**Kick-off: rail track inspection robot**

Track contractors and small railways still measure with a hand gauge, one sleeper at a time. They want a self-propelled trolley that two people set on standard-gauge track and that records gauge, cant, distance, rail temperature and pictures of both rails, and sprays a mark at a defect. We expect to sell 20 a year.

**Track it must fit**
- 49E1 rail, head 67 mm; gauge 1,415 to 1,500 mm, measured 14 mm below the rail top
- cant to 150 mm, twist to 10 mm per metre, gradients to 4%, slower downhill if need be
- flangeways 41 mm wide and 38 mm deep at level crossings and check rails; it may be carried over turnouts
- it must not short track circuits

**Performance**
- 6 km/h on the level; 4 hours on a charge at 24 V and 120 W
- gauge and cant repeat within 1 mm
- 250 marks of 2 ml per filling
- 5 kg of the customer's own instruments on top
- on wet rail it stops short of an obstacle 5 m ahead; a stop control can be reached from either side
- IP65

**Handling**
- at most 45 kg without added instruments
- at most 1,750 mm wide and 850 mm long, ready to run
- in the van the running wheels must lie inside the width of the rest of the machine, so that side knocks miss them. That has to work without tools and without taking the wheels off.

**Cost and making**
Works cost should stay below €15,000, bought parts included. We are a small machine and sheet-metal shop with two fitters. There is no money for moulds or casting patterns; a simple tool of up to €2,000 is the most that any piece may need.

---

## What the track does to the robot

I take 35 kg for the robot and 5 kg of instruments.

- **Corner load:** 40 × 9.81 / 4 = 98 N, tripled for rail joints to 300 N.
- **Cant:** 392 N × 150 / 1,500 = 39 N sideways.
- **Skewed wheels:** if all four slide sideways at a friction of 0.35, 392 × 0.35 = 137 N.
- **Gradient:** 392 × 0.04 = 16 N.

## Following 85 mm of gauge

Flanged wheels at a fixed distance would fit 1,415 gauge and have 85 mm of side play at 1,500. So the wheels only carry and drive, and separate sprung slides guide and measure.

The wheels have no flanges: their backs would stay 682 mm from the centre and foul a 41 mm flangeway above 1,446 gauge. The tread starts at 1,500 / 2 − 41 = 709 mm. It is a cylinder of 89 mm, because a cone of 1 in 10 would lower the robot by 3 mm at 1,500 gauge, let the roller touch 17 mm down and give only 5.6 km/h.

Each slide runs on two 12 mm shafts in four ball bushes. Its middle acetal roller touches the gauge face 14 mm below the rail top, and a linear potentiometer reads the stroke. The stroke is 12.5 mm in and 42 mm out; the range needs 10 and 32.5.

| Question | Option | Result |
|---|---|---|
| Centring | independent springs | four springs of 0.56 N/mm give 2.2 N per mm of offset, so 39 N of cant shifts the robot 17 mm; only 12 mm of tread is spare at 1,500 |
| | **slides linked by a rocker** | all four springs act through the near roller: 4 × 69 = 276 N at 1,435, 200 N at 1,500 |
| Track twist | rigid frame | a wheel can lose its load |
| | **rear beam on a pivot** | all wheels carry, and the front axle alone sets the roll that the inclinometer reads |
| Drive | motor outside the wheel | 1,550 + 2 × 90 = 1,730 mm before any housing; the limit is 1,750 |
| | motor in the frame, with a belt | the belt must cross the wheel's stowing hinge |
| | **motor in the wheel carrier** | nothing is added outside |
| Wheelbase | 500 mm | about 860 mm long, over the limit |
| | **390 mm** | about 750 mm, boom leads included |

Two guide rollers per slide, 118 mm either side of the middle, stand 0.5 mm back and stop yaw at 0.25°. They resist 200 × 0.118 = 24 N m at 1,500 gauge. One brake gripping alone gives 26 N × 0.75 m = 20 N m.

A hand lever draws both slides in: 276 N × 28 / 140 = 55 N at the lever's end. A damper slows their return.

## Wheels that stow

Each wheel sits on a carrier that hinges between two cheeks, 597 mm from the centre. In service a tongue on the carrier presses on the beam. With the load at the wheel's outer edge that is 300 × 178 / 120 = 445 N, or 37 MPa at the 45 × 12 mm root. The lock screw therefore carries no wheel load. Dowels hold the cheeks, so that bumps don't shift the cant zero.

Folded down, the wheel reaches 597 + 44.5 = 642 mm from the centre. The end bars stand at 667 mm or more.

## Torque and grip

| | Needed | Available |
|---|---|---|
| Each driven wheel, 4% | 16 / 2 × 0.0445 = 0.36 N m, plus drag | motor and 10:1 gearhead: 1.5 N m rated, 3 peak |
| Coupling | 3 N m | 5 N m |
| Speed | 6 km/h | 360 rpm on 89 mm = 6.0 km/h |
| Wet grip, front axle | 16 N, plus drag | 196 × 0.115 = 22.5 N |
| Parking on 4% | 16 N | two brakes of 26 N; 22.5 N of wet grip |

Motor, gearhead, brake and encoder make a stack 90 mm long in a 48 mm bore. The hub reaches into the hollow wheel. An 18 mm phenolic disc separates wheel and axle; rollers and feet are acetal, and the distance wheel has a rubber tyre. No metal of the frame touches a rail.

## Seeing and stopping

A depth camera looks ahead through the nose. Wet rail gives 0.56 m/s², so the inclinometer limits downhill speed: 6 km/h to 1.5%, 5 to 2.5%, 4 to 4%. The worst stop is 1.11 × 0.3 + 1.11² / (2 × 0.17) = 4.0 m. Two stop buttons in series cut torque and close the brakes by wiring alone.

Behind the rear wheels, hinged booms raise a camera and a profile scanner over each rail and stow behind the beam. An infrared thermometer and a spray nozzle for each rail aim at its web.

## Pieces at twenty a year

The cost aim rules out a welded frame, which needs a fixture and machining after welding. Sawn slotted profile takes brackets anywhere along its slots. Driven and free corners share carrier, hub, axle and wheel.

| Pieces | Material | Process and what it asks |
|---|---|---|
| Beams, members, handle bars | 6063 | sawn, jig-drilled; crush sleeves in the hollow beams |
| Carriers, saddles, end bars, hangers, blocks | 6061 | milled; inside corners get a radius or a drilled relief |
| Cheeks, booms, levers, links, nose ribs | 6061 plate | laser-cut; fits and threads machined afterwards |
| Wheels, hubs, caps | 6061 | turned; bearing seat and barrel in one chucking |
| Axles, pins, sleeves | stainless 303 | turned |
| Insulating discs | phenolic | turned |
| Rollers, feet; pads | acetal | turned; laser-cut |
| Cover, tray, lid, shelves | 5052 | laser-cut and bent; tray corners welded |
| Nose | ABS | vacuum-formed over one simple tool, 3° of draft |
| Tank, small mounts | PA12 | printed; tank sealed with epoxy |

Bought: drives, bearings, shafts, bushes, sensors, computer, pump, valves and a 25.6 V, 20 Ah battery.

## Leads across moving joints

The pivot pins have a 12 mm bore. At each front corner a lead with an 11.5 mm plug passes through one of them to the motor, so folding only twists it. Boom leads leave on the boom's axis. The tray's walls have split grommets for leads that already carry plugs.

## Building and servicing

1. Bolt the frame together, with slot nuts already in the profiles.
2. Add rear beam, handle bars, slides and rocker.
3. Pin in the finished corners, add draw lever and distance wheel, and plug in the motors.
4. Fit booms, tray, electronics, tank and pump.
5. Close the lid; fit nose and cover.

Two thumb screws free the cover. The tank fills with the cover on. Four M4 nuts pressed into the cover's top take two straps from the box, which hold the customer's instruments. The straps' screws close the nuts when nothing is carried. The straps aren't in the model yet.

## Check against the brief

| Target | Verdict |
|---|---|
| Gauge 1,415 to 1,500 | met: slides follow 1,410 to 1,519, and the cylindrical tread keeps the roller 14 mm down at every gauge |
| Cant 150 mm | met: 39 + 137 = 176 N with skewed wheels, against 200 N |
| Twist 10 mm/m | met: 0.15° needed, 2° available |
| 4% gradient | met on dry rail: 0.36 N m per driven wheel, plus drag, against 1.5; wet climbing leaves about 7 N for drag, to be tested; driven rear wheels would add grip. Holding on wet rail with one brake failed is **missed**: 11 N of grip against 16 N |
| Flangeway 41 × 38 mm | met: the slides follow the rail and hang 32 mm deep in 717.5 − 680 = 37.5 mm of width, and no part of the wheels hangs below the rail top. Running without flanges is to be tested at rail joints. Between the rails, the rocker's pivot screw clears the rail-top level by only 1.7 mm, to be tried on a crossing; if it scrapes, the rocker must sit higher |
| Track circuits | insulated at every contact; to be tested wet |
| 6 km/h | met: 6.0 km/h at every gauge |
| 4 hours | not shown: with front brakes only, 512 Wh when new against 480 leaves 6% for age and cold. Rear brakes take 2 × 6 W × 4 h = 48 Wh, too much unless the 120 W has room for them. The power must be added up and the pack enlarged if it falls short; to be tested in the cold |
| Repeat within 1 mm | to be tested. Between the probes the handle bars grow by 902 × 0.000023 = 0.02 mm per degree, so the gauge reading needs a temperature correction |
| 250 marks | met: 0.6 l or more gives 300 |
| 5 kg on top | weight included in the loads above; on cant the instruments push sideways with 5 × 9.81 × 150 / 1,500 = 5 N, and two straps must keep them from sliding off. The 1.5 mm cover's stiffness is to be tested |
| Stop within 5 m | 4.0 m calculated; to be tested |
| Stop on both sides | met: one on the right side, one in the rear wall 320 mm left of the centre |
| IP65 | to be tested |
| 45 kg | 35 kg estimated; to be weighed |
| 1,750 × 850 mm | met: 1,573 with slides fully out, 750 |
| Wheels stowed | width met: 642 mm against 667. Work without tools isn't shown: fingers must turn the lock screws' 16 mm heads against nylon patches, or the heads must grow |
| €15,000 | not costed; served by profile frame, shared corners and the lack of moulds. Quotes are needed before release, also for the nose's tool against €2,000 |

Trade-offs I accept, the last two only once their open points are closed:

- **Folding** protects the wheels but saves little width. With the slides sprung out, the rollers still span 1,519 mm. The distance wheel must come off first, by one thumb screw and its lead's plug. Folded wheels reach about 100 mm lower than the feet, so the robot then stands on the wheels' faces.
- **The twist pivot** is short. A threefold knock puts 590 × 58.5 / 16 = 2.2 kN on its outer bearing, close to the static rating of about 2.3 kN. As the factor of three is a guess, this one stays open: the bearings must be larger or stand farther apart.
- **Wheels without flanges** leave all guiding to the slides. While the lever holds these drawn in, the robot could run off the rails. The probes then read about 1,411 gauge, and the controller must refuse to start below 1,415. Until that interlock is proven, the hazard is open.

One I can't accept: **only the front wheels brake.** On wet rail one of them alone grips with 11 N, less than the 16 N of a 4% gradient, so a single failed brake lets the robot run away. The rear corners must get the same drive with its brake, and the tray, too full for two more drivers, a new layout. Cost, weight, current and the load on the twist pivot's bearings have to be worked out.

## Rear brakes

The model that follows doesn't have them yet, and they hold up its release.

design.py (build123d, millimetres) builds the pieces and their assembly, and ends with product, the parts list, where each made piece names the folder of its shop programs. Its other words: bodies: what moves as one, the first standing still; joins: how the copies of a body hold; joints: a tree, each at 0 in the pose drawn; stops: copies that meet at the end of a range; loops: pins that close a linkage; couples: gears, screws, belts and cables; springs: their two ends; cables: drawn only; order: each copy with the way it comes from, and how far; show: about six seconds of the product at work; carries: the load of its use; yearly: how many are made in a year; spec: the ratings, loads, sizes and flows of such a product; drives: what moves each axis; tools: tool points with their payload. Part 1 of 5:

FILE: design.py
"""Self-propelled track measuring robot for standard gauge, on its display track.

x lies across the track, the nose points to -y, z is up.
"""

import math
from collections import namedtuple
from functools import cache

from build123d import *


X, Y, Z = Vector(1, 0, 0), Vector(0, 1, 0), Vector(0, 0, 1)
SIDES = (-1, 1)
PITCH = {3: 0.5, 4: 0.7, 5: 0.8, 6: 1, 8: 1.25, 12: 1, 16: 1}  # M12 and M16 are fine threads
CLEAR = {3: 3.4, 4: 4.5, 5: 5.5}
PILOT_PLAY, BUSH_PRESS, PIN_PRESS, BEARING_PRESS, ROLLER_PRESS = 0.04, 0.03, 0.03, 0.01, 0.08
# Screws, pivot pins and the latches go in with medium threadlocker; lock screws and thumb screws carry a nylon patch instead

# Display track: rail 49E1, gauge 1435 taken 14 below the rail top
GAUGE, GAUGE_DEPTH = 1435, 14
RAIL_HEAD, RAIL_HEIGHT, RAIL_FOOT, RAIL_WEB, RAIL_CORNER, RAIL_LENGTH = 67, 149, 125, 14, 13, 1800
SLEEPER, SLEEPER_PITCH, SLEEPER_Y, RAIL_Y = (2040, 260, 105), 600, -135, -110
BASE_PLATE, RAIL_BOLT_X = (390, 155, 16), 84
RAIL_X = (GAUGE + RAIL_HEAD) / 2
RAIL_TOP = SLEEPER[2] + BASE_PLATE[2] + RAIL_HEIGHT

# Frame of slot 6 profile on a 20 grid
GRID, BEAM = 20, 40
SLOT = [(3.1, 0), (3.1, 1.8), (5.5, 1.8), (5.5, 3.4), (2.8, 6.1)]  # half width, depth
CORE_HOLE, END_THREAD = 4.2, 13
AXLE_Y, AXLE_Z = 195, RAIL_TOP + 44.5
DECK = RAIL_TOP + 30  # under the beams, over the handle frame
BEAM_Z, BAR_Z, BEAM_TOP = DECK + BEAM / 2, DECK - GRID / 2, DECK + BEAM
BEAM_END, BEAM_FACE, BEAM_FRONT = 542, AXLE_Y - BEAM / 2, -AXLE_Y - BEAM / 2
YAW_PAD, YAW_GAP, SLEEVE = 6, 0.5, 9
MEMBER_X, MEMBER_END, CROSS_Y = 365, BEAM_FACE - YAW_PAD - YAW_GAP, 112
BAR_Y, BAR_END = 82, 637
HANDLE, HANDLE_X, HANDLE_PITCH = (124, 20, 38), 575, 94

# Folding corner; x counts outward from the fold pivot
FOLD_X, FOLD_ANGLE = 597, 90
CARRIER_FACE, CARRIER_BACK, CARRIER_WIDTH, CARRIER_TOP, CARRIER_BELLY = 71, -30, 88, 42.5, -30.5
CARRIER_CORNER, CARRIER_WAIST, BELLY_CHAMFER, TOP_CHAMFER = 10, -12, 18, 1.5
TONGUE_END, TONGUE_WIDTH, TONGUE = -140, 45, 12
MOTOR_ROOM, MOTOR_ROOM_DEPTH, PLATE_SEAT = 48, 94, 50
LEAD_WAY, LEAD_WAY_Y, LEAD_WAY_DEPTH = 20, 21.5, 84
PAD, PAD_X, PAD_PITCH = (32, 36, 5), -120, 16
CHEEK, CHEEK_TAIL, CHEEK_BUSH, BUSH_FLANGE, FOLD_PLAY = 8, -85, 20, 1, 0.1
CHEEK_BOTTOM, CHEEK_STEP = DECK - AXLE_Z, 8
CHEEK_OUTLINE = [(CHEEK_TAIL, CHEEK_BOTTOM, 2), (68, CHEEK_BOTTOM, 14.5), (2, 52, 33), (-42, CHEEK_STEP, 8), (CHEEK_TAIL, CHEEK_STEP, 2)]
CHEEK_SCREWS, CHEEK_DOWELS = ([(x, -3.5) for x in row] for row in ((-71, -59), (-80, -50)))
DOWEL_FIT, DOWEL_FLOAT = 4.02, 0.3  # the tail dowel's slot lets their distance stray so far each way
CHEEK_Y = CARRIER_WIDTH / 2 + FOLD_PLAY + BUSH_FLANGE
FOLD_STOP, FOLD_STOP_RADIUS, FOLD_STOP_DEPTH = 8, 20, 12
SADDLE_X, SADDLE_WALL = BEAM_END - FOLD_X, 10
LOCK_RADIUS, LOCK_HOLE, LOCK_SINK, LOCK_TURNS, OFF_TURNS = 31, 6, 7, 3, 8
LOCK_HEAD, LOCK_THREAD, LOCK_TIP, LOCK_POINT = (16, 8), 11, 5.4, 2.5
LOCK_SEATED = CARRIER_WIDTH / 2 - (LOCK_SINK - LOCK_TIP) / 2 + LOCK_THREAD
PIN_JOURNAL, PIN_BORE, PIN_THREAD, PIN_HEAD, PIN_FLATS = 18, 12, 16, (24, 4), 21

# Wheel; z counts outward along the axle from the carrier's face. The wheels carry and the gauge slides guide: at 1500 gauge 12 mm of tread are to spare.
# Both drivers give the same torque, so that in a curve each wheel rolls at its own speed.
WHEEL_FACE, WHEEL_DIAMETER, TREAD_START = 107, 89, 41  # the tread starts 709 from the robot's middle, beside the flangeway at 1500 gauge
# Hub and drive inside the wheel and the carrier
PLATE, PLATE_SPIGOT, PLATE_RECESS = 5, 3, 2
HUB_FLANGE, HUB_FLANGE_THICK, HUB_BARREL, HUB_ROOM, HUB_CIRCLE, HUB_PORT = 68, 6, 46, 28, 60, 7.5
SEAT, SEAT_START, SPACER = 32, 37, 9
WHEEL_BEARING, TWIST_BEARING, ROLLER_BEARING = (15, 32, 9), (20, 32, 7), (8, 16, 5)  # 6002, 6804, 688
CAP, CAP_SPIGOT, CAP_CIRCLE, SEAL = 5, 2, 39, (20, 28, 4)
OUTER_BEARING = SEAT_START + WHEEL_BEARING[2] + SPACER
HUB_END = OUTER_BEARING + WHEEL_BEARING[2] + CAP_SPIGOT
AXLE_FLANGE, AXLE_FLANGE_START, AXLE_END, DOWEL_RADIUS = 30, 72, 80, 10
DISC, DISC_START, DISC_WEB, DISC_END, DISC_CIRCLE = 64, 77, 85, 95, 53
GEARHEAD, MOTOR, BRAKE, ENCODER = (42, 43), (43, 27), (40, 14), (26, 6)  # diameter, length
MOTOR_SPIGOT, MOTOR_SHAFT, BRAKE_CIRCLE, ENCODER_FLANGE, TIE_HEAD = (28, 5), 5, 33, 2, (6, 3.2)
STATOR_SOCKET, STATOR_SOCKET_DEPTH = (13, 28.5), 7  # diameter, and reach from the motor's axis
GEAR_PILOT, GEAR_CIRCLE, GEAR_RATIO, DRIVE_SHAFT, SHAFT_FLAT = 22, 35, 10, 8, 3.3
COUPLING, COUPLING_START, COUPLING_HUB, COUPLING_JAW = 20, 7, 8, 9
AXLE_START = COUPLING_START + COUPLING_HUB + COUPLING_JAW

# Twist pivot of the rear beam
TWIST_ANGLE, TWIST_FLANGE, TWIST_SEAT, TWIST_PIN_FLANGE, TWIST_SCREW_X = 2, 10, 11, 8, 27
TWIST_Y = CROSS_Y + GRID / 2
TWIST_END = TWIST_SEAT + 2 * TWIST_BEARING[2] + SPACER + CAP_SPIGOT
STOP_BLOCK, STOP_FOOT, STOP_GAP, STOP_Y, STOP_SCREWS = (75, GRID, 25), 38, 16, 130, (9, 27)

# Gauge slide, one to each rail: two shafts run in fixed bushes and carry the end bar with three rollers. The middle one measures. The guide rollers
# on the hangers touch at 0.25 degrees of yaw and hold the robot square, with 32 N m at 1435 gauge and 24 N m at 1500; one brake alone gives 20 N m.
# The slides follow 1410 to 1519 gauge, and the robot is rated for 1415 to 1500. All that reaches below the rail top lies in a flangeway 38 wide and 32 deep.
END_BAR, END_BAR_X, END_BAR_STEP, END_BAR_GROOVE = (20, 260, 20), 680, (10, 68), (6, 200, 2)
SLIDE_Z, SLIDE_OUT, SHAFT, SHAFT_Y, SHAFT_SEAT, SHAFT_WELL = DECK - 13, 42, 12, 44, 10, (9.5, 7)
CROSSHEAD, CROSSHEAD_X, SLIDE_STOP, SLIDE_STOP_Y = (10, 104, 22), 385, (15, 10), 36
BALL_BUSH, BUFFER = (21, 30), (18, 4)  # LM12UU
BLOCK, BLOCK_WALL, BLOCK_CHAMFER, SPRING_X = 20, 3, (16, 9), 579
SHAFT_X, END_BAR_BACK = CROSSHEAD_X + CROSSHEAD[0], END_BAR_X - END_BAR[0]
SHAFT_LENGTH, BLOCK_X, SPRING_BLOCK_X = END_BAR_BACK + SHAFT_SEAT - SHAFT_X, SHAFT_X + BUFFER[1] + SLIDE_OUT, SPRING_X - BLOCK
SLIDE_IN = CROSSHEAD_X - MEMBER_X - SLIDE_STOP[0] / 2
GAUGE_SPRING = dict(wire=1.7, outer=18, active_coils=30, free_length=203, fitted_length=END_BAR_BACK - SPRING_X)  # 69 N each at 1435 gauge
ROLLER, ROLLER_LAND, ROLLER_RIB, ROLLER_FOOT, STEM, STEM_COLLAR = 36, 6, 2, (30, 12, 6), 10, (14, 2.5)  # below the rail top
ROLLER_HEIGHT = 2 * ROLLER_BEARING[2] + ROLLER_RIB
STEM_X, ROLLER_Z = GAUGE / 2 - ROLLER / 2, RAIL_TOP - GAUGE_DEPTH - ROLLER_HEIGHT / 2
ARM, ARM_WIDTH, ARM_Z, SCREW_PAIR = 8, 24, SLIDE_Z + END_BAR[2] / 2, 12
STEM_DROP = ARM_Z - ROLLER_Z - ROLLER_HEIGHT
HANGER, HANGER_WIDTH, HANGER_SOLE, HANGER_Y, GUIDE_PLAY = 11, 24, 12, 118, 0.5
PROBE, PROBE_X, PROBE_ROD, DAMPER, DAMPER_Y, DAMPER_ROD = (13, 115), SPRING_BLOCK_X - 2, 4, (15, 115), 21, 6
HOLDER, HOLDER_FOOT, HOLDER_RISE, HOLDER_X, HOLDER_TILT = (33, 12, 20), 8, 15, 512, 27  # aims under the rail's head, at the web

# Centring gear: a rocker and two links keep both slides equally far out. All four springs press through the near roller and hold the robot in the middle
ROCKER, ROCKER_ARM, LINK, LINK_Y = (16, 8), 42, (404, 14, 5), -20
BRIDGE, BRIDGE_SCREW_X, LINK_WAY = (40, 2 * BAR_Y + GRID, 5), 12, 22
SHOULDER, SHOULDER_THREAD, SHOULDER_HEAD = (7, 6.15), 7, (11, 2.7)  # DIN 923 for M5
LINK_WASHER, LEVER_WASHER = (14, 0.5), (14, 1)  # on its washer a plate of 5 has 0.65 of end play under the screw's head, and the stack strays by 0.4 at most
PIVOT_SCREW, PIVOT_THREAD, PIVOT_HEAD, PIVOT_PLAY = 8, 11, (13, 5.5), 0.2  # ISO 7379, M6
ROCKER_Z = DECK - GRID + LINK_WASHER[1]
LINK_SEAT = ROCKER_Z + ROCKER[1]

# Draw lever on the right slide: swung outward with 55 N, it draws both slides in and rests past centre. Laid back, it leaves them free in its link's slot.
# A damper on the left slide lets them out at 40 mm/s at most, also when the robot is lifted with the lever laid back
LEVER, LEVER_CRANK, LEVER_REST, LEVER_OVER, LEVER_HEEL, DRAW_LINK, ANCHOR_LUG = (140, 14, 12), 28, 12, 8, 17, (16, 5), (12, 7)
LEVER_X, LEVER_Y, LEVER_Z = END_BAR_X - END_BAR[0] / 2, ARM_WIDTH / 2 + PIVOT_PLAY + LEVER_WASHER[1], ARM_Z + LEVER_HEEL
ANCHOR_X, ANCHOR_Y, LEVER_SWING = SPRING_X - BLOCK / 2, LEVER_Y + LEVER[2], 180 + LEVER_OVER - LEVER_REST
DRAW_REACH = LEVER_X - ANCHOR_X + LEVER_CRANK - SLIDE_IN + 0.2

# A boom behind each rear cheek carries a camera and a scanner. It is stowed behind the beam for carrying; raised, it holds the camera 190 over the middle
# of the rail, where it sees the crown and the fastenings on both sides. x counts outward from the fold pivot, and angles from there upward
BRACKET_WALL, BRACKET_HALF, BRACKET_SCREWS = 12, [(-39, 15, 5), (47, 29, 14), (78, 8, 8)], [(-30, -7), (-30, 7)]
BOOM, BOOM_HUB, BOOM_ARM, BOOM_X, BOOM_STOWED, BOOM_RAISED = 10, 56, (32, 20), 52, 184, 60
BOOM_STOP, BOOM_STOP_RADIUS, LATCH_RADIUS, BOOM_SWING = 8, 17, 24, BOOM_STOWED - BOOM_RAISED
LATCH_PIN, LATCH_STROKE, LATCH_THREAD, LATCH_HEX = 5, 5, 9.5, 4
CAMERA, CAMERA_LENS, CAMERA_CIRCLE, CAMERA_TILT = (32, 30, 32), (22, 16), 36, 90 + BOOM_RAISED
CAMERA_REACH = (RAIL_X - FOLD_X - BOOM_X) / math.cos(math.radians(BOOM_RAISED))
SCANNER, SCANNER_REACH, SCANNER_PITCH, SCANNER_BEVEL = (56, 40, 26), 125, 24, 16

# Distance wheel; it rides on the right end bar, and so runs on the middle of the rail's head at any gauge
TRAIL_PIVOT, TRAIL_REACH, TRAIL_ARM, TRAIL_SWING = (723, -46, RAIL_TOP + 25), 43, 10, 8
TRAIL_PIN, TRAIL_LEVER, TRAIL_TAIL, TRAIL_TOP, TRAIL_SCREW, TRAIL_BASE, TRAIL_RIB = 20, 15, 7, 21, 22, 11, (1.5, 26, 5.7)
TRAIL_SPRING = dict(wire=1.3, outer=11, active_coils=6, free_length=29, fitted_length=20)  # 14 N at the tyre
TRAIL_ENCODER, TRAIL_CIRCLE, TRAIL_SHAFT, TYRE, TRAIL_WHEEL_X = (30, 28), 22, 6, (42, 4), 13

# Cover, tray, lid and shelves
SHEET, THIN, BEND_RADIUS = 1.5, 1, 1.5
BEND = SHEET + BEND_RADIUS
COVER_TOP, COVER_DEPTH, COVER_X, COVER_FRONT, COVER_BACK = RAIL_TOP + 110, 78, 383, -222, 280
TAB_X, TAB_Y, FRONT_LIP, BEAM_NOTCH, COVER_SCREW_Z = 492, 96, 15, 24, DECK + 14
SIDE_LIP, TAB_ROOT, COVER_PLAY, COVER_SCREW = 15, 22, 1.5, (8, 16, 5)  # the screw's shoulder, head and thread length
PANEL_HOLE, PANEL_X = 22.3, {"left stop": -320, "main switch": -40, "charge socket": 60}  # in the rear wall
RIGHT_STOP_Y, RIGHT_STOP_SLOT, HOSE_NOTCH = -45, 32, (425, 468, 44)  # in the right tab
INSTRUMENT_SCREWS = [(side * 150, y) for side in SIDES for y in (-208, 150)]  # ahead of the lid and behind it, where there is room below the cover
TRAY_X, TRAY_FRONT, TRAY_BACK, TRAY_LIP = 352, -173, 98, 24
FOAM, GASKET_WIDTH, FOOT, LID_POST, LID_SKIRT, LID_SCREW_OUT = 4, 8, 3, 4, 10, 15
LID_TOP, LID_GAP = COVER_TOP - SHEET - FOOT, LID_POST - SHEET  # the posts stop the lid with the gasket squeezed by 37%
TRAY_HEIGHT = LID_TOP - THIN - LID_GAP - DECK
TRAY_SCREW_X, FLOOR, LANE = 335, DECK + SHEET, DECK + 56  # cables cross the walls at the height of LANE
ENTRY, ENTRY_PITCH, ENTRY_FRONT_X, ENTRY_BACK_X = (96, 16), 11, 165, 250
ENTRY_CABLES = {"left": (3, 0, 0, 0, 0, 0, 0, 3), "right": (3, 3, 3, 0, 0, 0, 3, 3), "front": (3, 3, 3, 3, 4, 3, 3, 3), "back": (4, 4, 4, 4, 5, 6, 3, 3)}
SOCKET_Y, TRAIL_GLAND_Y, MOTOR_SOCKET, SOCKET_BORE, SOCKET_MOUTH, MOTOR_PLUG, PLUG_BOOT = -150, -112, (16, 12), 10, 10, (11.5, 42), (8, 14)
RELIEF_VALVE_AT = (-178, -135)
SHELF_START, SHELF_RIM, SHELF_WALL, SHELF_LEAD_IN, SHELF_SCREWS = 395, 16, 73, (8, 20), (410, 475)
TANK, TANK_X, TANK_WALL, TANK_LUG = (86, 146, 58), 440, 2, 3.5
FILLER, FILLER_Y, FILLER_NECK, DUCT, DUCT_FLOOR = 20, -114, 3, 30, 26  # behind the left tab
SPOUT, SPOUT_X, CARTRIDGE, HOSE, CLIP_DROP, CLIP_X = (20, 16), 391, (10, 12), 6, 10, (-210, -70, 70, 210)
SUCTION_Y, OUTLET_X, PORT_Z, PORT_STUB = BAR_Y - GRID / 2 - CLIP_DROP, (437, 451), 26, 7

# Electrics in the tray
BATTERY, BATTERY_Y, CLAMP_LEG, CLAMP_FOOT, CLAMP_SCREW_Y = (225, 240, 54), (TRAY_FRONT + TRAY_BACK) / 2, 120, 18, 28
BATTERY_PAD, BATTERY_PAD_X, BATTERY_LIFT = (20, 180), 80, 0.7 * FOAM
STANDOFF, STANDOFF_THREAD, BOARD, BONDED_SEAL, SENSOR_POST = 8, 5.5, 1.6, 1, 10
Unit = namedtuple("Unit", "at size holes")  # holes: half their pitches
POWER_BOARD = Unit((270, -5), (130, 140, BOARD), (60, 65))
CONTROL_BOARD = Unit((-282, 0), (110, 120, BOARD), (50, 55))
DRIVERS = [Unit((side * 270, -128), (90, 55, 22), (40, 22)) for side in SIDES]
COMPUTER = Unit((168, -92), (60, 120, 32), (25, 55))
MODEM = Unit((168, 25), (60, 80, 20), (25, 35))
PUMP = Unit((442, -48), (56, 62, 33), (23, 26))
VALVES = Unit((444, 30), (44, 72, 36), (17, 31))
SENSOR_PLATE, SENSOR_PLATE_X, SENSOR_PLATE_SCREW = (70, 188, 6), -180, 22
INCLINOMETER = Unit((0, -32), (56, 66, 26), (23, 28))
INERTIAL = Unit((0, 40), (44, 54, 20), (17, 22))
POWER_PLUGS = {"battery": (-42, 56), "charge": (-53, 31), "main switch": (-36, 20), "left stop": (4, 60), "right stop": (20, 60),
               "left driver": (-42, -58), "right driver": (-24, -58), "computer": (-6, -60), "left lamp": (22, -60), "right lamp": (38, -60),
               "control": (16, -44), "pump": (57, -24), "valves": (57, 22), "left brake": (57, -8), "right brake": (57, 6)}
CONTROL_PLUGS = {"control": (28, 52), "weather": (-22, 52), "left gauge": (-47, 36), "right gauge": (-47, 18), "left heat": (-47, -14), "right heat": (-47, -32),
                 "left sonar": (-34, -52), "right sonar": (-18, -52), "distance": (0, -52), "left driver": (18, -52), "right driver": (34, -52),
                 "inclinometer": (47, -30), "inertial": (47, 14), "computer": (47, 34)}

# Nose; each row: x, reach ahead of the centre, crease and top over the rim, run of the shoulder, and how much the shoulder is coved
NOSE_ROWS = [(0, 425, 42, 88, 165, 0.2), (84, 419, 43, 88, 160, 0.2), (168, 401, 45, 88, 138, 0.4), (252, 375, 47, 88, 104, 0.6), (336, 350, 49, 87, 72, 0.8),
             (420, 332, 51, 85, 50, 1), (504, 316, 51, 81, 35, 1), (588, 300, 51, 76, 22, 0.8), (672, 284, 51, 71, 12, 0.6)]
NOSE_RIM, NOSE_BACK, NOSE_END, WING_BACK, NOSE_EDGE = DECK - 8, COVER_FRONT - 1, 589, -270, 4
NOSE_WALL, NOSE_DRAFT, NOSE_SIDE = 2, 3, COVER_X + 4
NOSE_LEAN = math.tan(math.radians(NOSE_DRAFT))
LAMP_X, LAMP, LAMP_BARREL, SONAR_X, SONAR, EYE_Z = 510, 34, 22, 460, 12, DECK + 16
PANEL_SEAL, SQUEEZED = 1, 0.8
WINDOW, WINDOW_CORNER, DEPTH_CAMERA, DEPTH_CAMERA_Y = (92, 26), 8, (90, 25, 25), -418
PANE, PANE_GAP, PANE_Y = 3, 0.1, -422.6
NOSE_BLOCK, NOSE_BLOCK_HOLE, WING_SCREW_X, FLOOR_SCREW_X = (24, 12, 13), 18, 420, (70, 210, 350)
RIB, RIB_X, RIB_LENGTH, RIB_POST, RIB_ROOT, RIB_TIP, RIB_SCREW = 10, 52, 197, (11, 37), 20, 6, 190
RIB_BOLT, STAY_LENGTH, STAY_LIFT, STAY_SCREWS = (BEAM + GRID) / 2, 48, 1, [(20, 8), (40, 8)]
ANTENNA_Y, ANTENNA_X = -345, 130


# ---------------------------------------------------------------- sketches and holes

def outline(corners):
    """A flat face through (x, y) corners; a third number rounds that corner."""
    with BuildSketch() as sketch:
        with BuildLine():
            Polyline(*[corner[:2] for corner in corners], close=True)
        make_face()
        for x, y, radius in (corner for corner in corners if len(corner) == 3):
            fillet(sketch.vertices().sort_by_distance((x, y, 0))[0], radius)
    return sketch.sketch.face()


def chamfered(corners):
    """The (radius, z) corners of a turned piece; a third number chamfers that corner."""
    points = []
    for before, corner, after in zip([corners[-1], *corners], corners, [*corners[1:], corners[0]]):
        here = Vector(corner[:2])
        if len(corner) == 2:
            points.append(here)
        else:
            points += [here + (Vector(other[:2]) - here).normalized() * corner[2] for other in (before, after)]
    return [(point.X, point.Y) for point in points]


def half_section(corners):
    return Plane.XZ * outline(chamfered(corners))


def corners_of(x0, y0, x1, y1):
    return [(x0, y0), (x1, y0), (x1, y1), (x0, y1)]


def grid(dx, dy, centre=(0, 0)):
    return [(centre[0] + i * dx, centre[1] + j * dy) for i in SIDES for j in SIDES]


def bolt_circle(diameter, count=4, start=45):
    turns = [math.radians(start + 360 * k / count) for k in range(count)]
    return [(diameter / 2 * math.cos(turn), diameter / 2 * math.sin(turn)) for turn in turns]


def level(points, z):
    return [(x, y, z) for x, y in points]


Bore = namedtuple("Bore", "kind at along d depth blind sink")


def bores(kind, d, depth, along, points, blind=False, sink=0):
    """Holes that are drilled, reamed or tapped from each point; sink is a countersink's diameter."""
    return [Bore(kind, Vector(point), along, d, depth, blind, sink) for point in points]


def pilot(bore):
    """Diameter and depth of the drill that opens a hole."""
    if bore.kind == "tap":
        return round(bore.d - PITCH[bore.d] + 0.01, 1), bore.depth + bore.blind * 1.6 * PITCH[bore.d]
    if bore.kind == "ream":
        return round(20 * (bore.d - 0.1)) / 20, bore.depth + bore.blind * 0.6
    return bore.d, bore.depth


def drilled(holes):
    """The room that these holes take."""
    rooms = []
    for bore in holes:
        radius, (core, reach) = bore.d / 2, pilot(bore)
        wall = [(bore.sink / 2, 0), (radius, bore.sink / 2 - radius)] if bore.sink else [(radius, 0)]
        step = [(core / 2, bore.depth), (core / 2, reach)] if reach > bore.depth else []
        with BuildPart() as room:
            revolve(half_section([(0, 0), *wall, (radius, bore.depth), *step, (0, reach + bore.blind * 0.3 * core)]), Axis.Z)
        rooms.append(Plane(bore.at, z_dir=bore.along) * room.part.solid())
    return rooms


UPRIGHT, HANGING = (Align.CENTER, Align.CENTER, Align.MIN), (Align.CENTER, Align.CENTER, Align.MAX)


# ---------------------------------------------------------------- frame

def profile_section(width, height):
    """Outline and voids of a slotted profile, as lists of corners."""
    rim, void = [], []
    for quarter in range(4):
        long, out = (width, height / 2) if quarter % 2 == 0 else (height, width / 2)
        face = [(-long / 2 + 1, -out)]
        for middle in range((GRID - long) // 2, long // 2, GRID):
            face += [(middle - half, depth - out) for half, depth in SLOT] + [(middle + half, depth - out) for half, depth in SLOT[::-1]]
        face.append((long / 2 - 1, -out))
        arm = [(-6.1, 7.2 - out), (-2.7, 3.8 - out), (-2.7, 1.8 - out), (2.7, 1.8 - out), (2.7, 3.8 - out), (6.1, 7.2 - out)] if long > GRID else []
        arm += [(6.1, -6.1)] if width == height == BEAM else []
        for points, into in ((face, rim), (arm, void)):
            into += [(round((complex(*p) * 1j ** quarter).real, 2), round((complex(*p) * 1j ** quarter).imag, 2)) for p in points]
    return rim, [void] if void else []


def profile_cores(width, height):
    return [(y, z) for y in range((GRID - width) // 2, width // 2, GRID) for z in range((GRID - height) // 2, height // 2, GRID)]


def end_threads(width, height, x):
    return bores("tap", 5, END_THREAD, X * (-1 if x > 0 else 1), [(x, y, z) for y, z in profile_cores(width, height)], blind=True)


def cross_holes(width, xs, zs):
    """In the hollow beams they take a crush sleeve."""
    return bores("drill", SLEEVE + 0.2 if width == BEAM else CLEAR[5], width, Y, [(x, -width / 2, z) for x in xs for z in zs])


Profile = namedtuple("Profile", "width height length holes")
SLOT_ROWS = (-GRID / 2, GRID / 2)
BEAM_THREADS = end_threads(BEAM, BEAM, -BEAM_END) + end_threads(BEAM, BEAM, BEAM_END)
MEMBER_LENGTH, CROSS_END = MEMBER_END + BEAM_FACE, MEMBER_X - GRID / 2
MEMBER_Y = MEMBER_END - MEMBER_LENGTH / 2
FRONT_BEAM = Profile(BEAM, BEAM, 2 * BEAM_END, BEAM_THREADS + cross_holes(BEAM, (-MEMBER_X, MEMBER_X), SLOT_ROWS))
REAR_BEAM = Profile(BEAM, BEAM, 2 * BEAM_END, BEAM_THREADS + cross_holes(BEAM, (-TWIST_SCREW_X, TWIST_SCREW_X), SLOT_ROWS))
SIDE_MEMBER = Profile(GRID, BEAM, MEMBER_LENGTH, end_threads(GRID, BEAM, -MEMBER_LENGTH / 2) + end_threads(GRID, BEAM, MEMBER_LENGTH / 2)
                      + cross_holes(GRID, [CROSS_Y - MEMBER_Y], SLOT_ROWS))
CROSS_MEMBER = Profile(GRID, BEAM, 2 * CROSS_END, end_threads(GRID, BEAM, -CROSS_END) + end_threads(GRID, BEAM, CROSS_END)
                       + cross_holes(GRID, (-TWIST_SCREW_X, TWIST_SCREW_X), SLOT_ROWS))
BLOCK_SCREW_X = [side * (x + BLOCK / 2) for x in (BLOCK_X, SPRING_BLOCK_X) for side in SIDES]
HANDLE_BAR = Profile(GRID, GRID, 2 * BAR_END, cross_holes(GRID, BLOCK_SCREW_X, [0]) + bores("drill", CLEAR[5], GRID, -Z, [(side * MEMBER_X, 0, GRID / 2) for side in SIDES]))


def sawn(profile):
    rim, voids = profile_section(profile.width, profile.height)
    with BuildPart() as bar:
        with BuildSketch(Plane.YZ):
            Polygon(*rim, align=None)
            for void in voids:
                Polygon(*void, align=None, mode=Mode.SUBTRACT)
            with Locations(*profile_cores(profile.width, profile.height)):
                Circle(CORE_HOLE / 2, mode=Mode.SUBTRACT)
        extrude(amount=profile.length / 2, both=True)
        add(drilled(profile.holes), mode=Mode.SUBTRACT)
    return bar.part


def make_front_beam():
    return sawn(FRONT_BEAM)


def make_rear_beam():
    return sawn(REAR_BEAM)


def make_side_member():
    return sawn(SIDE_MEMBER)


def make_cross_member():
    return sawn(CROSS_MEMBER)


def make_handle_bar():
    return sawn(HANDLE_BAR)


# ---------------------------------------------------------------- folding corner

TONGUE_UNDER = CARRIER_TOP - TONGUE
CARRIER_HALF = [(CARRIER_FACE, CARRIER_WIDTH / 2 - CARRIER_CORNER), (CARRIER_FACE - CARRIER_CORNER, CARRIER_WIDTH / 2), (CARRIER_WAIST, CARRIER_WIDTH / 2)]
CARRIER_SEAT = bores("drill", PLATE_SEAT, PLATE_SPIGOT + 1, -X, [(CARRIER_FACE, 0, 0)], sink=PLATE_SEAT + 1)
CARRIER_FACE_HOLES = bores("tap", 4, 11, -X, [(CARRIER_FACE, y, z) for y, z in bolt_circle(HUB_CIRCLE)], blind=True)
CARRIER_PAD_HOLES = bores("tap", 4, 7, Z, [(PAD_X + side * PAD_PITCH / 2, 0, TONGUE_UNDER) for side in SIDES], blind=True)
CARRIER_SIDE_HOLES = [bore for side in SIDES for y in [side * CARRIER_WIDTH / 2] for bore in
                      bores("tap", PIN_THREAD, 21, Y * -side, [(0, y, 0)])
                      + bores("ream", LOCK_HOLE, 8, Y * -side, [(LOCK_RADIUS, y, 0), (0, y, LOCK_RADIUS)], blind=True, sink=LOCK_SINK)
                      + bores("ream", FOLD_STOP - PIN_PRESS, FOLD_STOP_DEPTH, Y * -side, [(0, y, FOLD_STOP_RADIUS)], blind=True, sink=FOLD_STOP + 0.6)]


def make_carrier():
    """Holds the drive and the hub; its tongue carries the wheel load onto the beam. The motor's socket slides in along a way beside it, up to the fold axis."""
    def plan(tail):
        half = CARRIER_HALF + tail
        return outline(half + [(x, -y, *radius) for x, y, *radius in half[::-1]])

    with BuildPart() as carrier:
        extrude(Plane.XY.offset(CARRIER_BELLY) * plan([(CARRIER_BACK, TONGUE_WIDTH / 2 - 1)]), TONGUE_UNDER - CARRIER_BELLY, dir=Z)
        extrude(Plane.XY.offset(TONGUE_UNDER) * plan([(CARRIER_BACK, TONGUE_WIDTH / 2, 20), (TONGUE_END, TONGUE_WIDTH / 2, 4)]), TONGUE, dir=Z)
        chamfer(carrier.edges().group_by(Axis.Z)[-1], TOP_CHAMFER)
        for side in SIDES:
            edge = side * CARRIER_WIDTH / 2
            wedge = outline([(edge, CARRIER_BELLY), (edge - side * BELLY_CHAMFER, CARRIER_BELLY), (edge, CARRIER_BELLY + BELLY_CHAMFER)])
            extrude(Plane.YZ * wedge, CARRIER_FACE, both=True, mode=Mode.SUBTRACT)
        with BuildSketch(Plane.YZ.offset(CARRIER_FACE)):
            Circle(MOTOR_ROOM / 2)
        extrude(amount=-MOTOR_ROOM_DEPTH, mode=Mode.SUBTRACT)
        with BuildSketch(Plane.YZ.offset(CARRIER_FACE)):
            SlotCenterToCenter(2 * LEAD_WAY_Y, LEAD_WAY)
        extrude(amount=-LEAD_WAY_DEPTH, mode=Mode.SUBTRACT)
        add(drilled(CARRIER_SEAT + CARRIER_FACE_HOLES + CARRIER_PAD_HOLES + CARRIER_SIDE_HOLES), mode=Mode.SUBTRACT)
    return carrier.part


PAD_HOLES = bores("drill", CLEAR[4], PAD[2], Z, [(side * PAD_PITCH / 2, 0, 0) for side in SIDES], sink=10)


def make_tongue_pad():
    with BuildPart() as pad:
        with BuildSketch():
            RectangleRounded(*PAD[:2], 3)
        extrude(amount=PAD[2])
        add(drilled(PAD_HOLES), mode=Mode.SUBTRACT)
    return pad.part


CHEEK_HOLES = (bores("ream", CHEEK_BUSH, CHEEK, -Z, [(0, 0, CHEEK)]) + bores("drill", CLEAR[5], CHEEK, -Z, level(CHEEK_SCREWS, CHEEK))
               + bores("ream", DOWEL_FIT, CHEEK, -Z, level(CHEEK_DOWELS[1:], CHEEK)))
LOCK_CHEEK_HOLES = CHEEK_HOLES + bores("tap", 8, CHEEK, -Z, [(LOCK_RADIUS, 0, CHEEK)])
STOP_CHEEK_HOLES = CHEEK_HOLES + bores("tap", 5, CHEEK, -Z, level(BRACKET_SCREWS, CHEEK))


def dowel_slot():
    """Points at the round dowel hole: that one places the cheek, and the slot's flanks keep it from turning."""
    with BuildSketch() as slot:
        with Locations(CHEEK_DOWELS[0]):
            SlotCenterToCenter(2 * DOWEL_FLOAT, DOWEL_FIT)
    return slot.sketch.face()


def make_lock_cheek():
    with BuildPart() as cheek:
        extrude(outline(CHEEK_OUTLINE), CHEEK, dir=Z)
        extrude(dowel_slot(), CHEEK, dir=Z, mode=Mode.SUBTRACT)
        add(drilled(LOCK_CHEEK_HOLES), mode=Mode.SUBTRACT)
    return cheek.part


def make_stop_cheek():
    """The stop pin ends the fold at the lower end of the arc slot"""
    play = 0.3
    slack = math.degrees(play / FOLD_STOP_RADIUS)
    with BuildPart() as cheek:
        extrude(outline(CHEEK_OUTLINE), CHEEK, dir=Z)
        with BuildSketch():
            SlotArc(Edge.make_circle(FOLD_STOP_RADIUS, start_angle=90 - FOLD_ANGLE + slack, end_angle=92), FOLD_STOP + 2 * play)
        extrude(amount=CHEEK, mode=Mode.SUBTRACT)
        extrude(dowel_slot(), CHEEK, dir=Z, mode=Mode.SUBTRACT)
        add(drilled(STOP_CHEEK_HOLES), mode=Mode.SUBTRACT)
    return cheek.part


SADDLE_RISE, SADDLE_MOUTH, SADDLE_HEIGHT = BEAM_Z - AXLE_Z, BEAM / 2 + 0.1, CHEEK_STEP - CHEEK_BOTTOM
SADDLE_RELIEFS = bores("drill", 6.5, BEAM, -Z, [(-2.2, side * (SADDLE_MOUTH - 2.2), BEAM / 2) for side in SIDES])
SADDLE_HOLES = bores("drill", CLEAR[5], SADDLE_WALL, -X, [(SADDLE_WALL, y, z) for y, z in profile_cores(BEAM, BEAM)], sink=11.2) + [
    bore for side in SIDES for bore in bores("tap", 5, 10, Y * -side, [(x - SADDLE_X, side * CHEEK_Y, z - SADDLE_RISE) for x, z in CHEEK_SCREWS], blind=True)]
SADDLE_DOWELS = [bore for side in SIDES for bore in
                 bores("ream", 4 - PIN_PRESS, CHEEK, Y * -side, [(x - SADDLE_X, side * CHEEK_Y, z - SADDLE_RISE) for x, z in CHEEK_DOWELS], blind=True)]


def saddle_plan():
    tail = CHEEK_TAIL - SADDLE_X
    half = [(SADDLE_WALL, CHEEK_Y), (tail, CHEEK_Y), (tail, SADDLE_MOUTH + 1), (tail + 1, SADDLE_MOUTH), (0, SADDLE_MOUTH)]
    return outline(half + [(x, -y) for x, y in half[::-1]])


def make_saddle():
    """Forks over the beam's end and carries the two cheeks; dowels take their moment, so that no bump shifts the zero of cant."""
    with BuildPart() as saddle:
        extrude(Plane.XY.offset(-BEAM / 2) * saddle_plan(), SADDLE_HEIGHT, dir=Z)
        Box(SADDLE_WALL, BEAM, BEAM, align=(Align.MIN, Align.CENTER, Align.CENTER))
        add(drilled(SADDLE_RELIEFS + SADDLE_HOLES + SADDLE_DOWELS), mode=Mode.SUBTRACT)
    return saddle.part


PIN_LENGTH, PIN_SCREWED, PIN_JOURNAL_PLAY = FOLD_PLAY + BUSH_FLANGE + CHEEK + 0.2, 13, 0.05
PIN_TOP = PIN_LENGTH + PIN_HEAD[1]
RELIEF, PIN_NECK, LOCK_NECK, STEM_NECK = 2, 14.6, 6.2, 4.6  # thread reliefs


def make_pivot_pin():
    """Hollow: the drive's lead is plugged in through it, along the fold axis, once the corner hangs in its fork."""
    bore, top = PIN_BORE / 2, PIN_TOP
    journal = (PIN_JOURNAL - PIN_JOURNAL_PLAY) / 2
    with BuildPart() as pin:
        revolve(half_section([(bore, -PIN_SCREWED, 0.4), (PIN_THREAD / 2, -PIN_SCREWED, 0.8), (PIN_THREAD / 2, -RELIEF), (PIN_NECK / 2, -RELIEF),
                              (PIN_NECK / 2, 0), (journal, 0, 0.3), (journal, PIN_LENGTH), (PIN_HEAD[0] / 2, PIN_LENGTH), (PIN_HEAD[0] / 2, top, 0.6), (bore, top, 0.6)]), Axis.Z)
        with Locations(*[(0, side * (PIN_FLATS / 2 + 2), PIN_LENGTH) for side in SIDES]):
            Box(PIN_HEAD[0], 4, PIN_HEAD[1], align=UPRIGHT, mode=Mode.SUBTRACT)
    return pin.part


def make_lock_screw():
    """Its cone seats in a countersunk hole of the carrier, open or folded."""
    tip, head = -LOCK_THREAD - LOCK_POINT, LOCK_HEAD[0] / 2
    with BuildPart() as screw:
        revolve(half_section([(0, tip), (LOCK_TIP / 2, tip, 0.6), (LOCK_TIP / 2, -LOCK_THREAD), (4, 4 - LOCK_TIP / 2 - LOCK_THREAD), (4, -RELIEF),
                              (LOCK_NECK / 2, -RELIEF), (LOCK_NECK / 2, 0), (head, 0, 0.5), (head, LOCK_HEAD[1], 1), (0, LOCK_HEAD[1])]), Axis.Z)
    return screw.part


# ---------------------------------------------------------------- wheel and hub

WHEEL_HOLES = bores("tap", 4, 8.5, Z, level(bolt_circle(DISC_CIRCLE), DISC_END), blind=True)
WHEEL_EYE = 10


def make_wheel():
    rim, room = WHEEL_DIAMETER / 2, DISC / 2
    with BuildPart() as wheel:
        revolve(half_section([(room + 7, TREAD_START), (rim, TREAD_START, 1.5), (rim, WHEEL_FACE, 1.5), (WHEEL_EYE / 2, WHEEL_FACE), (WHEEL_EYE / 2, DISC_END),
                              (room, DISC_END), (room, DISC_START - 1), (room + 5, DISC_START - 10)]), Axis.Z)
        add(drilled(WHEEL_HOLES), mode=Mode.SUBTRACT)
    return wheel.part


DOWELS = bolt_circle(2 * DOWEL_RADIUS, 2, 90)
DISC_HOLES = (bores("drill", CLEAR[4], DISC_END - DISC_START, -Z, level(bolt_circle(DISC_CIRCLE), DISC_END))
              + bores("ream", 4.05, 5.5, Z, level(DOWELS, AXLE_END), blind=True))


def make_insulating_disc():
    """Carries the wheel on the axle and keeps it from shorting track circuits: the dowels end in blind holes, 10 from the wheel,
    and the axle's screw lies 5 deep in a bore that the wheel's plug keeps dry."""
    rim, recess, eye, well = (DISC - PILOT_PLAY) / 2, AXLE_FLANGE / 2, CLEAR[5] / 2, WHEEL_EYE / 2
    with BuildPart() as disc:
        revolve(half_section([(recess, DISC_START, 0.5), (rim, DISC_START), (rim, DISC_END, 0.8), (well, DISC_END), (well, DISC_WEB),
                              (eye, DISC_WEB), (eye, AXLE_END), (recess, AXLE_END)]), Axis.Z)
        add(drilled(DISC_HOLES), mode=Mode.SUBTRACT)
    return disc.part


AXLE_HOLES = bores("ream", 4 - PIN_PRESS, 5, -Z, level(DOWELS, AXLE_END), blind=True)
AXLE_THREAD = bores("tap", 5, 13, -Z, [(0, 0, AXLE_END)], blind=True)
AXLE_STEP, CIRCLIP = AXLE_START + COUPLING_HUB + 1, (14.3, 19.5, 1)  # DIN 471 for 15
AXLE_GROOVE = (SEAT_START - CIRCLIP[2] - 0.3, SEAT_START - 0.2)


def make_axle():
    stub, seat, land, flange = (DRIVE_SHAFT - 0.02) / 2, (WHEEL_BEARING[0] + BEARING_PRESS) / 2, SEAL[0] / 2, (AXLE_FLANGE - PILOT_PLAY) / 2
    (groove, wall), shoulder = AXLE_GROOVE, HUB_END - CAP_SPIGOT
    with BuildPart() as axle:
        revolve(half_section([(0, AXLE_START), (stub, AXLE_START, 0.5), (stub, AXLE_STEP), (seat, AXLE_STEP, 0.8), (seat, groove), (CIRCLIP[0] / 2, groove),
                              (CIRCLIP[0] / 2, wall), (seat, wall), (seat, shoulder), (land, shoulder, 0.8), (land, AXLE_FLANGE_START),
                              (flange, AXLE_FLANGE_START, 0.5), (flange, AXLE_END, 0.6), (0, AXLE_END)]), Axis.Z)
        with Locations((SHAFT_FLAT, 0, AXLE_START)):
            Box(2, DRIVE_SHAFT, COUPLING_HUB, align=(Align.MIN, Align.CENTER, Align.MIN), mode=Mode.SUBTRACT)
        add(drilled(AXLE_HOLES + AXLE_THREAD), mode=Mode.SUBTRACT)
    return axle.part


def make_axle_sleeve():
    """Stands between the inner rings: the axle is pressed in against a tube on the inboard ring, and no force passes through the balls."""
    bore, rim = (WHEEL_BEARING[0] + 0.1) / 2, CIRCLIP[1] / 2
    with BuildPart() as sleeve:
        revolve(half_section([(bore, 0), (rim, 0, 0.3), (rim, SPACER, 0.3), (bore, SPACER)]), Axis.Z)
    return sleeve.part


def cap_threads(z):
    return bores("tap", 3, 8, -Z, level(bolt_circle(CAP_CIRCLE, start=0), z), blind=True)


HUB_HOLES = (bores("drill", CLEAR[4], HUB_FLANGE_THICK, Z, level(bolt_circle(HUB_CIRCLE), PLATE)) + cap_threads(HUB_END)
             + bores("drill", HUB_PORT, 10, -X, [(HUB_BARREL / 2, 0, AXLE_START + COUPLING_HUB / 2)]))


def make_hub():
    """The plugged hole in its side lets a key reach the coupling's set screw."""
    barrel, spigot, start, top = HUB_BARREL / 2, (HUB_BARREL - PILOT_PLAY) / 2, PLATE - PLATE_RECESS + 0.2, PLATE + HUB_FLANGE_THICK
    with BuildPart() as hub:
        revolve(half_section([(HUB_ROOM / 2, start), (spigot, start, 0.5), (spigot, PLATE), (HUB_FLANGE / 2, PLATE), (HUB_FLANGE / 2, top, 0.3), (barrel, top),
                              (barrel, HUB_END, 0.3), (SEAT / 2, HUB_END, 0.5), (SEAT / 2, SEAT_START), (HUB_ROOM / 2, SEAT_START)]), Axis.Z)
        add(drilled(HUB_HOLES), mode=Mode.SUBTRACT)
    return hub.part


PLATE_HOLES = (bores("drill", CLEAR[4], PLATE, -Z, level(bolt_circle(HUB_CIRCLE), PLATE))
               + bores("drill", CLEAR[4], PLATE - PLATE_RECESS + PLATE_SPIGOT, -Z, level(bolt_circle(GEAR_CIRCLE), PLATE - PLATE_RECESS), sink=9))


def make_motor_plate():
    spigot, floor = (PLATE_SEAT - PILOT_PLAY) / 2, PLATE - PLATE_RECESS
    with BuildPart() as plate:
        revolve(half_section([(GEAR_PILOT / 2, -PLATE_SPIGOT, 0.4), (spigot, -PLATE_SPIGOT, 0.5), (spigot, 0), (HUB_FLANGE / 2, 0, 0.3), (HUB_FLANGE / 2, PLATE),
                              (HUB_BARREL / 2, PLATE, 0.5), (HUB_BARREL / 2, floor), (GEAR_PILOT / 2, floor)]), Axis.Z)
        add(drilled(PLATE_HOLES), mode=Mode.SUBTRACT)
    return plate.part


CAP_HOLES = bores("drill", CLEAR[3], CAP, -Z, level(bolt_circle(CAP_CIRCLE, start=0), CAP))
CAP_BORE = 26


def make_bearing_cap():
    spigot, floor = (SEAT - PILOT_PLAY) / 2, CAP - SEAL[2]
    with BuildPart() as cap:
        revolve(half_section([(CAP_BORE / 2, -CAP_SPIGOT), (spigot, -CAP_SPIGOT, 0.4), (spigot, 0), (HUB_BARREL / 2, 0), (HUB_BARREL / 2, CAP, 0.3),
                              (SEAL[1] / 2, CAP, 0.5), (SEAL[1] / 2, floor), (CAP_BORE / 2, floor)]), Axis.Z)
        add(drilled(CAP_HOLES), mode=Mode.SUBTRACT)
    return cap.part


def make_bearing_spacer():
    outer = (SEAT - 0.1) / 2
    with BuildPart() as spacer:
        revolve(half_section([(HUB_ROOM / 2, 0), (outer, 0, 0.3), (outer, SPACER, 0.3), (HUB_ROOM / 2, SPACER)]), Axis.Z)
    return spacer.part


# ---------------------------------------------------------------- twist pivot

TWIST_SCREWS = grid(TWIST_SCREW_X, GRID / 2)
TWIST_HOUSING_HOLES = bores("tap", 5, TWIST_FLANGE, Z, level(TWIST_SCREWS, 0)) + cap_threads(TWIST_END)
TWIST_REACH = BEAM_FACE - TWIST_Y
TWIST_PIN_HOLES = bores("tap", 5, TWIST_PIN_FLANGE, -Z, level(TWIST_SCREWS, TWIST_REACH))
TWIST_PIN_THREAD = bores("tap", 6, 16, Z, [(0, 0, TWIST_SEAT + 0.2)], blind=True)
TWIST_WASHER, TWIST_WASHER_EYE = (23.5, 3), 6.6


def make_twist_housing():
    with BuildPart() as housing:
        revolve(half_section([(HUB_ROOM / 2, 0), (HUB_FLANGE / 2, 0), (HUB_FLANGE / 2, TWIST_FLANGE, 0.3), (HUB_BARREL / 2, TWIST_FLANGE), (HUB_BARREL / 2, TWIST_END, 0.3),
                              (SEAT / 2, TWIST_END, 0.5), (SEAT / 2, TWIST_SEAT), (HUB_ROOM / 2, TWIST_SEAT)]), Axis.Z)
        add(drilled(TWIST_HOUSING_HOLES), mode=Mode.SUBTRACT)
    return housing.part


def make_twist_pin():
    seat, land, start, shoulder = TWIST_BEARING[0] / 2, TWIST_WASHER[0] / 2, TWIST_SEAT + 0.2, TWIST_END - CAP_SPIGOT
    flange = TWIST_REACH - TWIST_PIN_FLANGE
    with BuildPart() as pin:
        revolve(half_section([(0, start), (seat, start, 0.8), (seat, shoulder), (land, shoulder), (land, flange), (HUB_FLANGE / 2, flange, 0.5),
                              (HUB_FLANGE / 2, TWIST_REACH, 0.5), (0, TWIST_REACH)]), Axis.Z)
        add(drilled(TWIST_PIN_HOLES + TWIST_PIN_THREAD), mode=Mode.SUBTRACT)
    return pin.part

def make_twist_washer():
    """Drawn up by the end screw, it clamps the inner rings and their sleeve against the pin's shoulder."""
    eye, rim, thick = TWIST_WASHER_EYE / 2, TWIST_WASHER[0] / 2, TWIST_WASHER[1]
    with BuildPart() as washer:
        revolve(half_section([(eye, 0), (rim, 0), (rim, thick, 0.4), (eye, thick)]), Axis.Z)
    return washer.part


def make_twist_sleeve():
    """Stands between the inner rings, so that the end screw's force doesn't pass through the balls."""
    bore, rim = (TWIST_BEARING[0] + 0.1) / 2, TWIST_WASHER[0] / 2
    with BuildPart() as sleeve:
        revolve(half_section([(bore, 0), (rim, 0, 0.3), (rim, SPACER, 0.3), (bore, SPACER)]), Axis.Z)
    return sleeve.part


YAW_PAD_HOLES = bores("drill", CLEAR[5], YAW_PAD, -Z, [(0, y, YAW_PAD) for y in SLOT_ROWS], sink=12.2)


def make_yaw_pad():
    """Catches the rear beam when a wheel is knocked along the track, and so spares the twist bearings."""
    with BuildPart() as pad:
        with BuildSketch():
            RectangleRounded(GRID, BEAM, 2)
        extrude(amount=YAW_PAD)
        add(drilled(YAW_PAD_HOLES), mode=Mode.SUBTRACT)
    return pad.part


STOP_TOP = LID_TOP - BEAM_TOP
STOP_HOLES = bores("drill", CLEAR[5], STOP_BLOCK[2], Z, [(x, 0, 0) for x in STOP_SCREWS])


def make_twist_stop():
    """Its underside ends the twist, its top props the cover's tail."""
    length, width, height = STOP_BLOCK
    with BuildPart() as stop:
        side = [(0, 0), (STOP_FOOT, 0), (STOP_FOOT, STOP_GAP, 6), (length, STOP_GAP), (length, STOP_TOP, 2), (STOP_FOOT + 12, STOP_TOP, 4), (STOP_FOOT, height, 6), (0, height, 2)]
        extrude(Plane.XZ * outline(side), width / 2, both=True)
        add(drilled(STOP_HOLES), mode=Mode.SUBTRACT)
    return stop.part


# ---------------------------------------------------------------- gauge slide

SHAFTS, PAIR = [side * SHAFT_Y for side in SIDES], [side * SCREW_PAIR / 2 for side in SIDES]
BLOCK_END, BLOCK_TOP, BUSH_DEPTH = BAR_Y - GRID / 2, DECK - SLIDE_Z, BLOCK - BLOCK_WALL
BLOCK_THREADS = [bore for side in SIDES for bore in bores("tap", 5, 12, Y * -side, [(BLOCK / 2, side * BLOCK_END, BAR_Z - SLIDE_Z)], blind=True)]


def bush_seats(face, way):
    return bores("drill", BALL_BUSH[0] + PILOT_PLAY, BUSH_DEPTH, way, [(face, y, 0) for y in SHAFTS], sink=BALL_BUSH[0] + 1)


def block_outline(*lug):
    """Across the handle bars; a lead passes under its cut corner."""
    half = [(BLOCK_END - BLOCK_CHAMFER[0], -BLOCK_TOP), (BLOCK_END, BLOCK_CHAMFER[1] - BLOCK_TOP), (BLOCK_END, BLOCK_TOP)]
    return Plane.YZ * outline([*half, *lug, *[(-y, z) for y, z in half[::-1]]])


SHAFT_BLOCK_SEATS, SPRING_BLOCK_SEATS = bush_seats(BLOCK, -X), bush_seats(0, X)
SHAFT_BLOCK_BORES = (bores("drill", SHAFT + 1, BLOCK_WALL, X, [(0, y, 0) for y in SHAFTS]) + bores("ream", PROBE[0], BLOCK, X, [(0, 0, 0)], sink=PROBE[0] + 1)
                     + bores("drill", DAMPER[0] + 1, BLOCK, X, [(0, DAMPER_Y, 0)]))
PROBE_THREAD = bores("tap", 4, 7, Z, [(BLOCK / 2, 0, -BLOCK_TOP)])
SPRING_BLOCK_BORES = bores("drill", SHAFT + 1, BLOCK_WALL, -X, [(BLOCK, y, 0) for y in SHAFTS]) + bores("tap", 5, BLOCK, -X, [(BLOCK, DAMPER_Y, 0)])
ANCHOR_THREAD = bores("tap", 5, ANCHOR_LUG[0], -Y, [(BLOCK / 2, ANCHOR_Y, LEVER_Z - SLIDE_Z)])


def make_shaft_block():
    """Holds the inner bushes and the probe. All bushes are bonded in while they sit on their shafts."""
    with BuildPart() as block:
        extrude(block_outline(), BLOCK, dir=X)
        add(drilled(SHAFT_BLOCK_SEATS + SHAFT_BLOCK_BORES + BLOCK_THREADS + PROBE_THREAD), mode=Mode.SUBTRACT)
    return block.part


def make_spring_block():
    """Holds the outer bushes; the springs bear on its outer wall. The draw link hangs on its lug, and the damper screws into its inner face."""
    back, top = ANCHOR_Y - ANCHOR_LUG[0], LEVER_Z - SLIDE_Z + ANCHOR_LUG[1]
    with BuildPart() as block:
        extrude(block_outline((ANCHOR_Y, BLOCK_TOP, 6.5), (ANCHOR_Y, top), (back, top, 3), (back, BLOCK_TOP, 6.5)), BLOCK, dir=X)
        add(drilled(SPRING_BLOCK_SEATS + SPRING_BLOCK_BORES + BLOCK_THREADS + ANCHOR_THREAD), mode=Mode.SUBTRACT)
    return block.part


# The crosshead is cut from plate: x runs along the track, y up, z outward.
LINK_FLOOR = LINK_SEAT - SLIDE_Z
CROSSHEAD_HOLES = (bores("drill", CLEAR[5], CROSSHEAD[0], Z, [(x, 0, 0) for x in SHAFTS], sink=11.2) + bores("drill", PROBE_ROD + 1, CROSSHEAD[0], Z, [(0, 0, 0)])
                   + bores("drill", DAMPER_ROD, CROSSHEAD[0], Z, [(DAMPER_Y, 0, 0)])
                   + bores("tap", 5, LINK_FLOOR + CROSSHEAD[2] / 2, -Y, [(LINK_Y, LINK_FLOOR, CROSSHEAD[0] / 2)]))


def make_crosshead():
    """Ties the shafts' inner ends, under the shelf. The link lies in its notch; the rods of probe and damper are lined up in wide holes."""
    thick, width, height = CROSSHEAD
    with BuildPart() as crosshead:
        with BuildSketch():
            RectangleRounded(width, height, 3)
            with Locations((LINK_Y, LINK_FLOOR)):
                RectangleRounded(LINK_WAY, height, 2, align=(Align.CENTER, Align.MIN), mode=Mode.SUBTRACT)
        extrude(amount=thick)
        add(drilled(CROSSHEAD_HOLES), mode=Mode.SUBTRACT)
    return crosshead.part


# On the end bar and what it carries, x counts from the bar's outer face and z from the shafts.
SHAFT_SEATS = bores("drill", SHAFT, SHAFT_SEAT, X, [(-END_BAR[0], y, 0) for y in SHAFTS], sink=SHAFT + 1)
SHAFT_WELLS = bores("drill", *SHAFT_WELL, -X, [(0, y, 0) for y in SHAFTS])
END_BAR_BORES = bores("drill", CLEAR[5], END_BAR[0], -X, [(0, y, 0) for y in SHAFTS + PAIR])
END_BAR_THREADS = (bores("tap", 5, END_BAR_STEP[0], -X, [(0, side * HANGER_Y + y, 0) for side in SIDES for y in PAIR])
                   + bores("tap", 5, END_BAR[0], -X, [(0, TRAIL_PIVOT[1] + TRAIL_SCREW, 0)]))
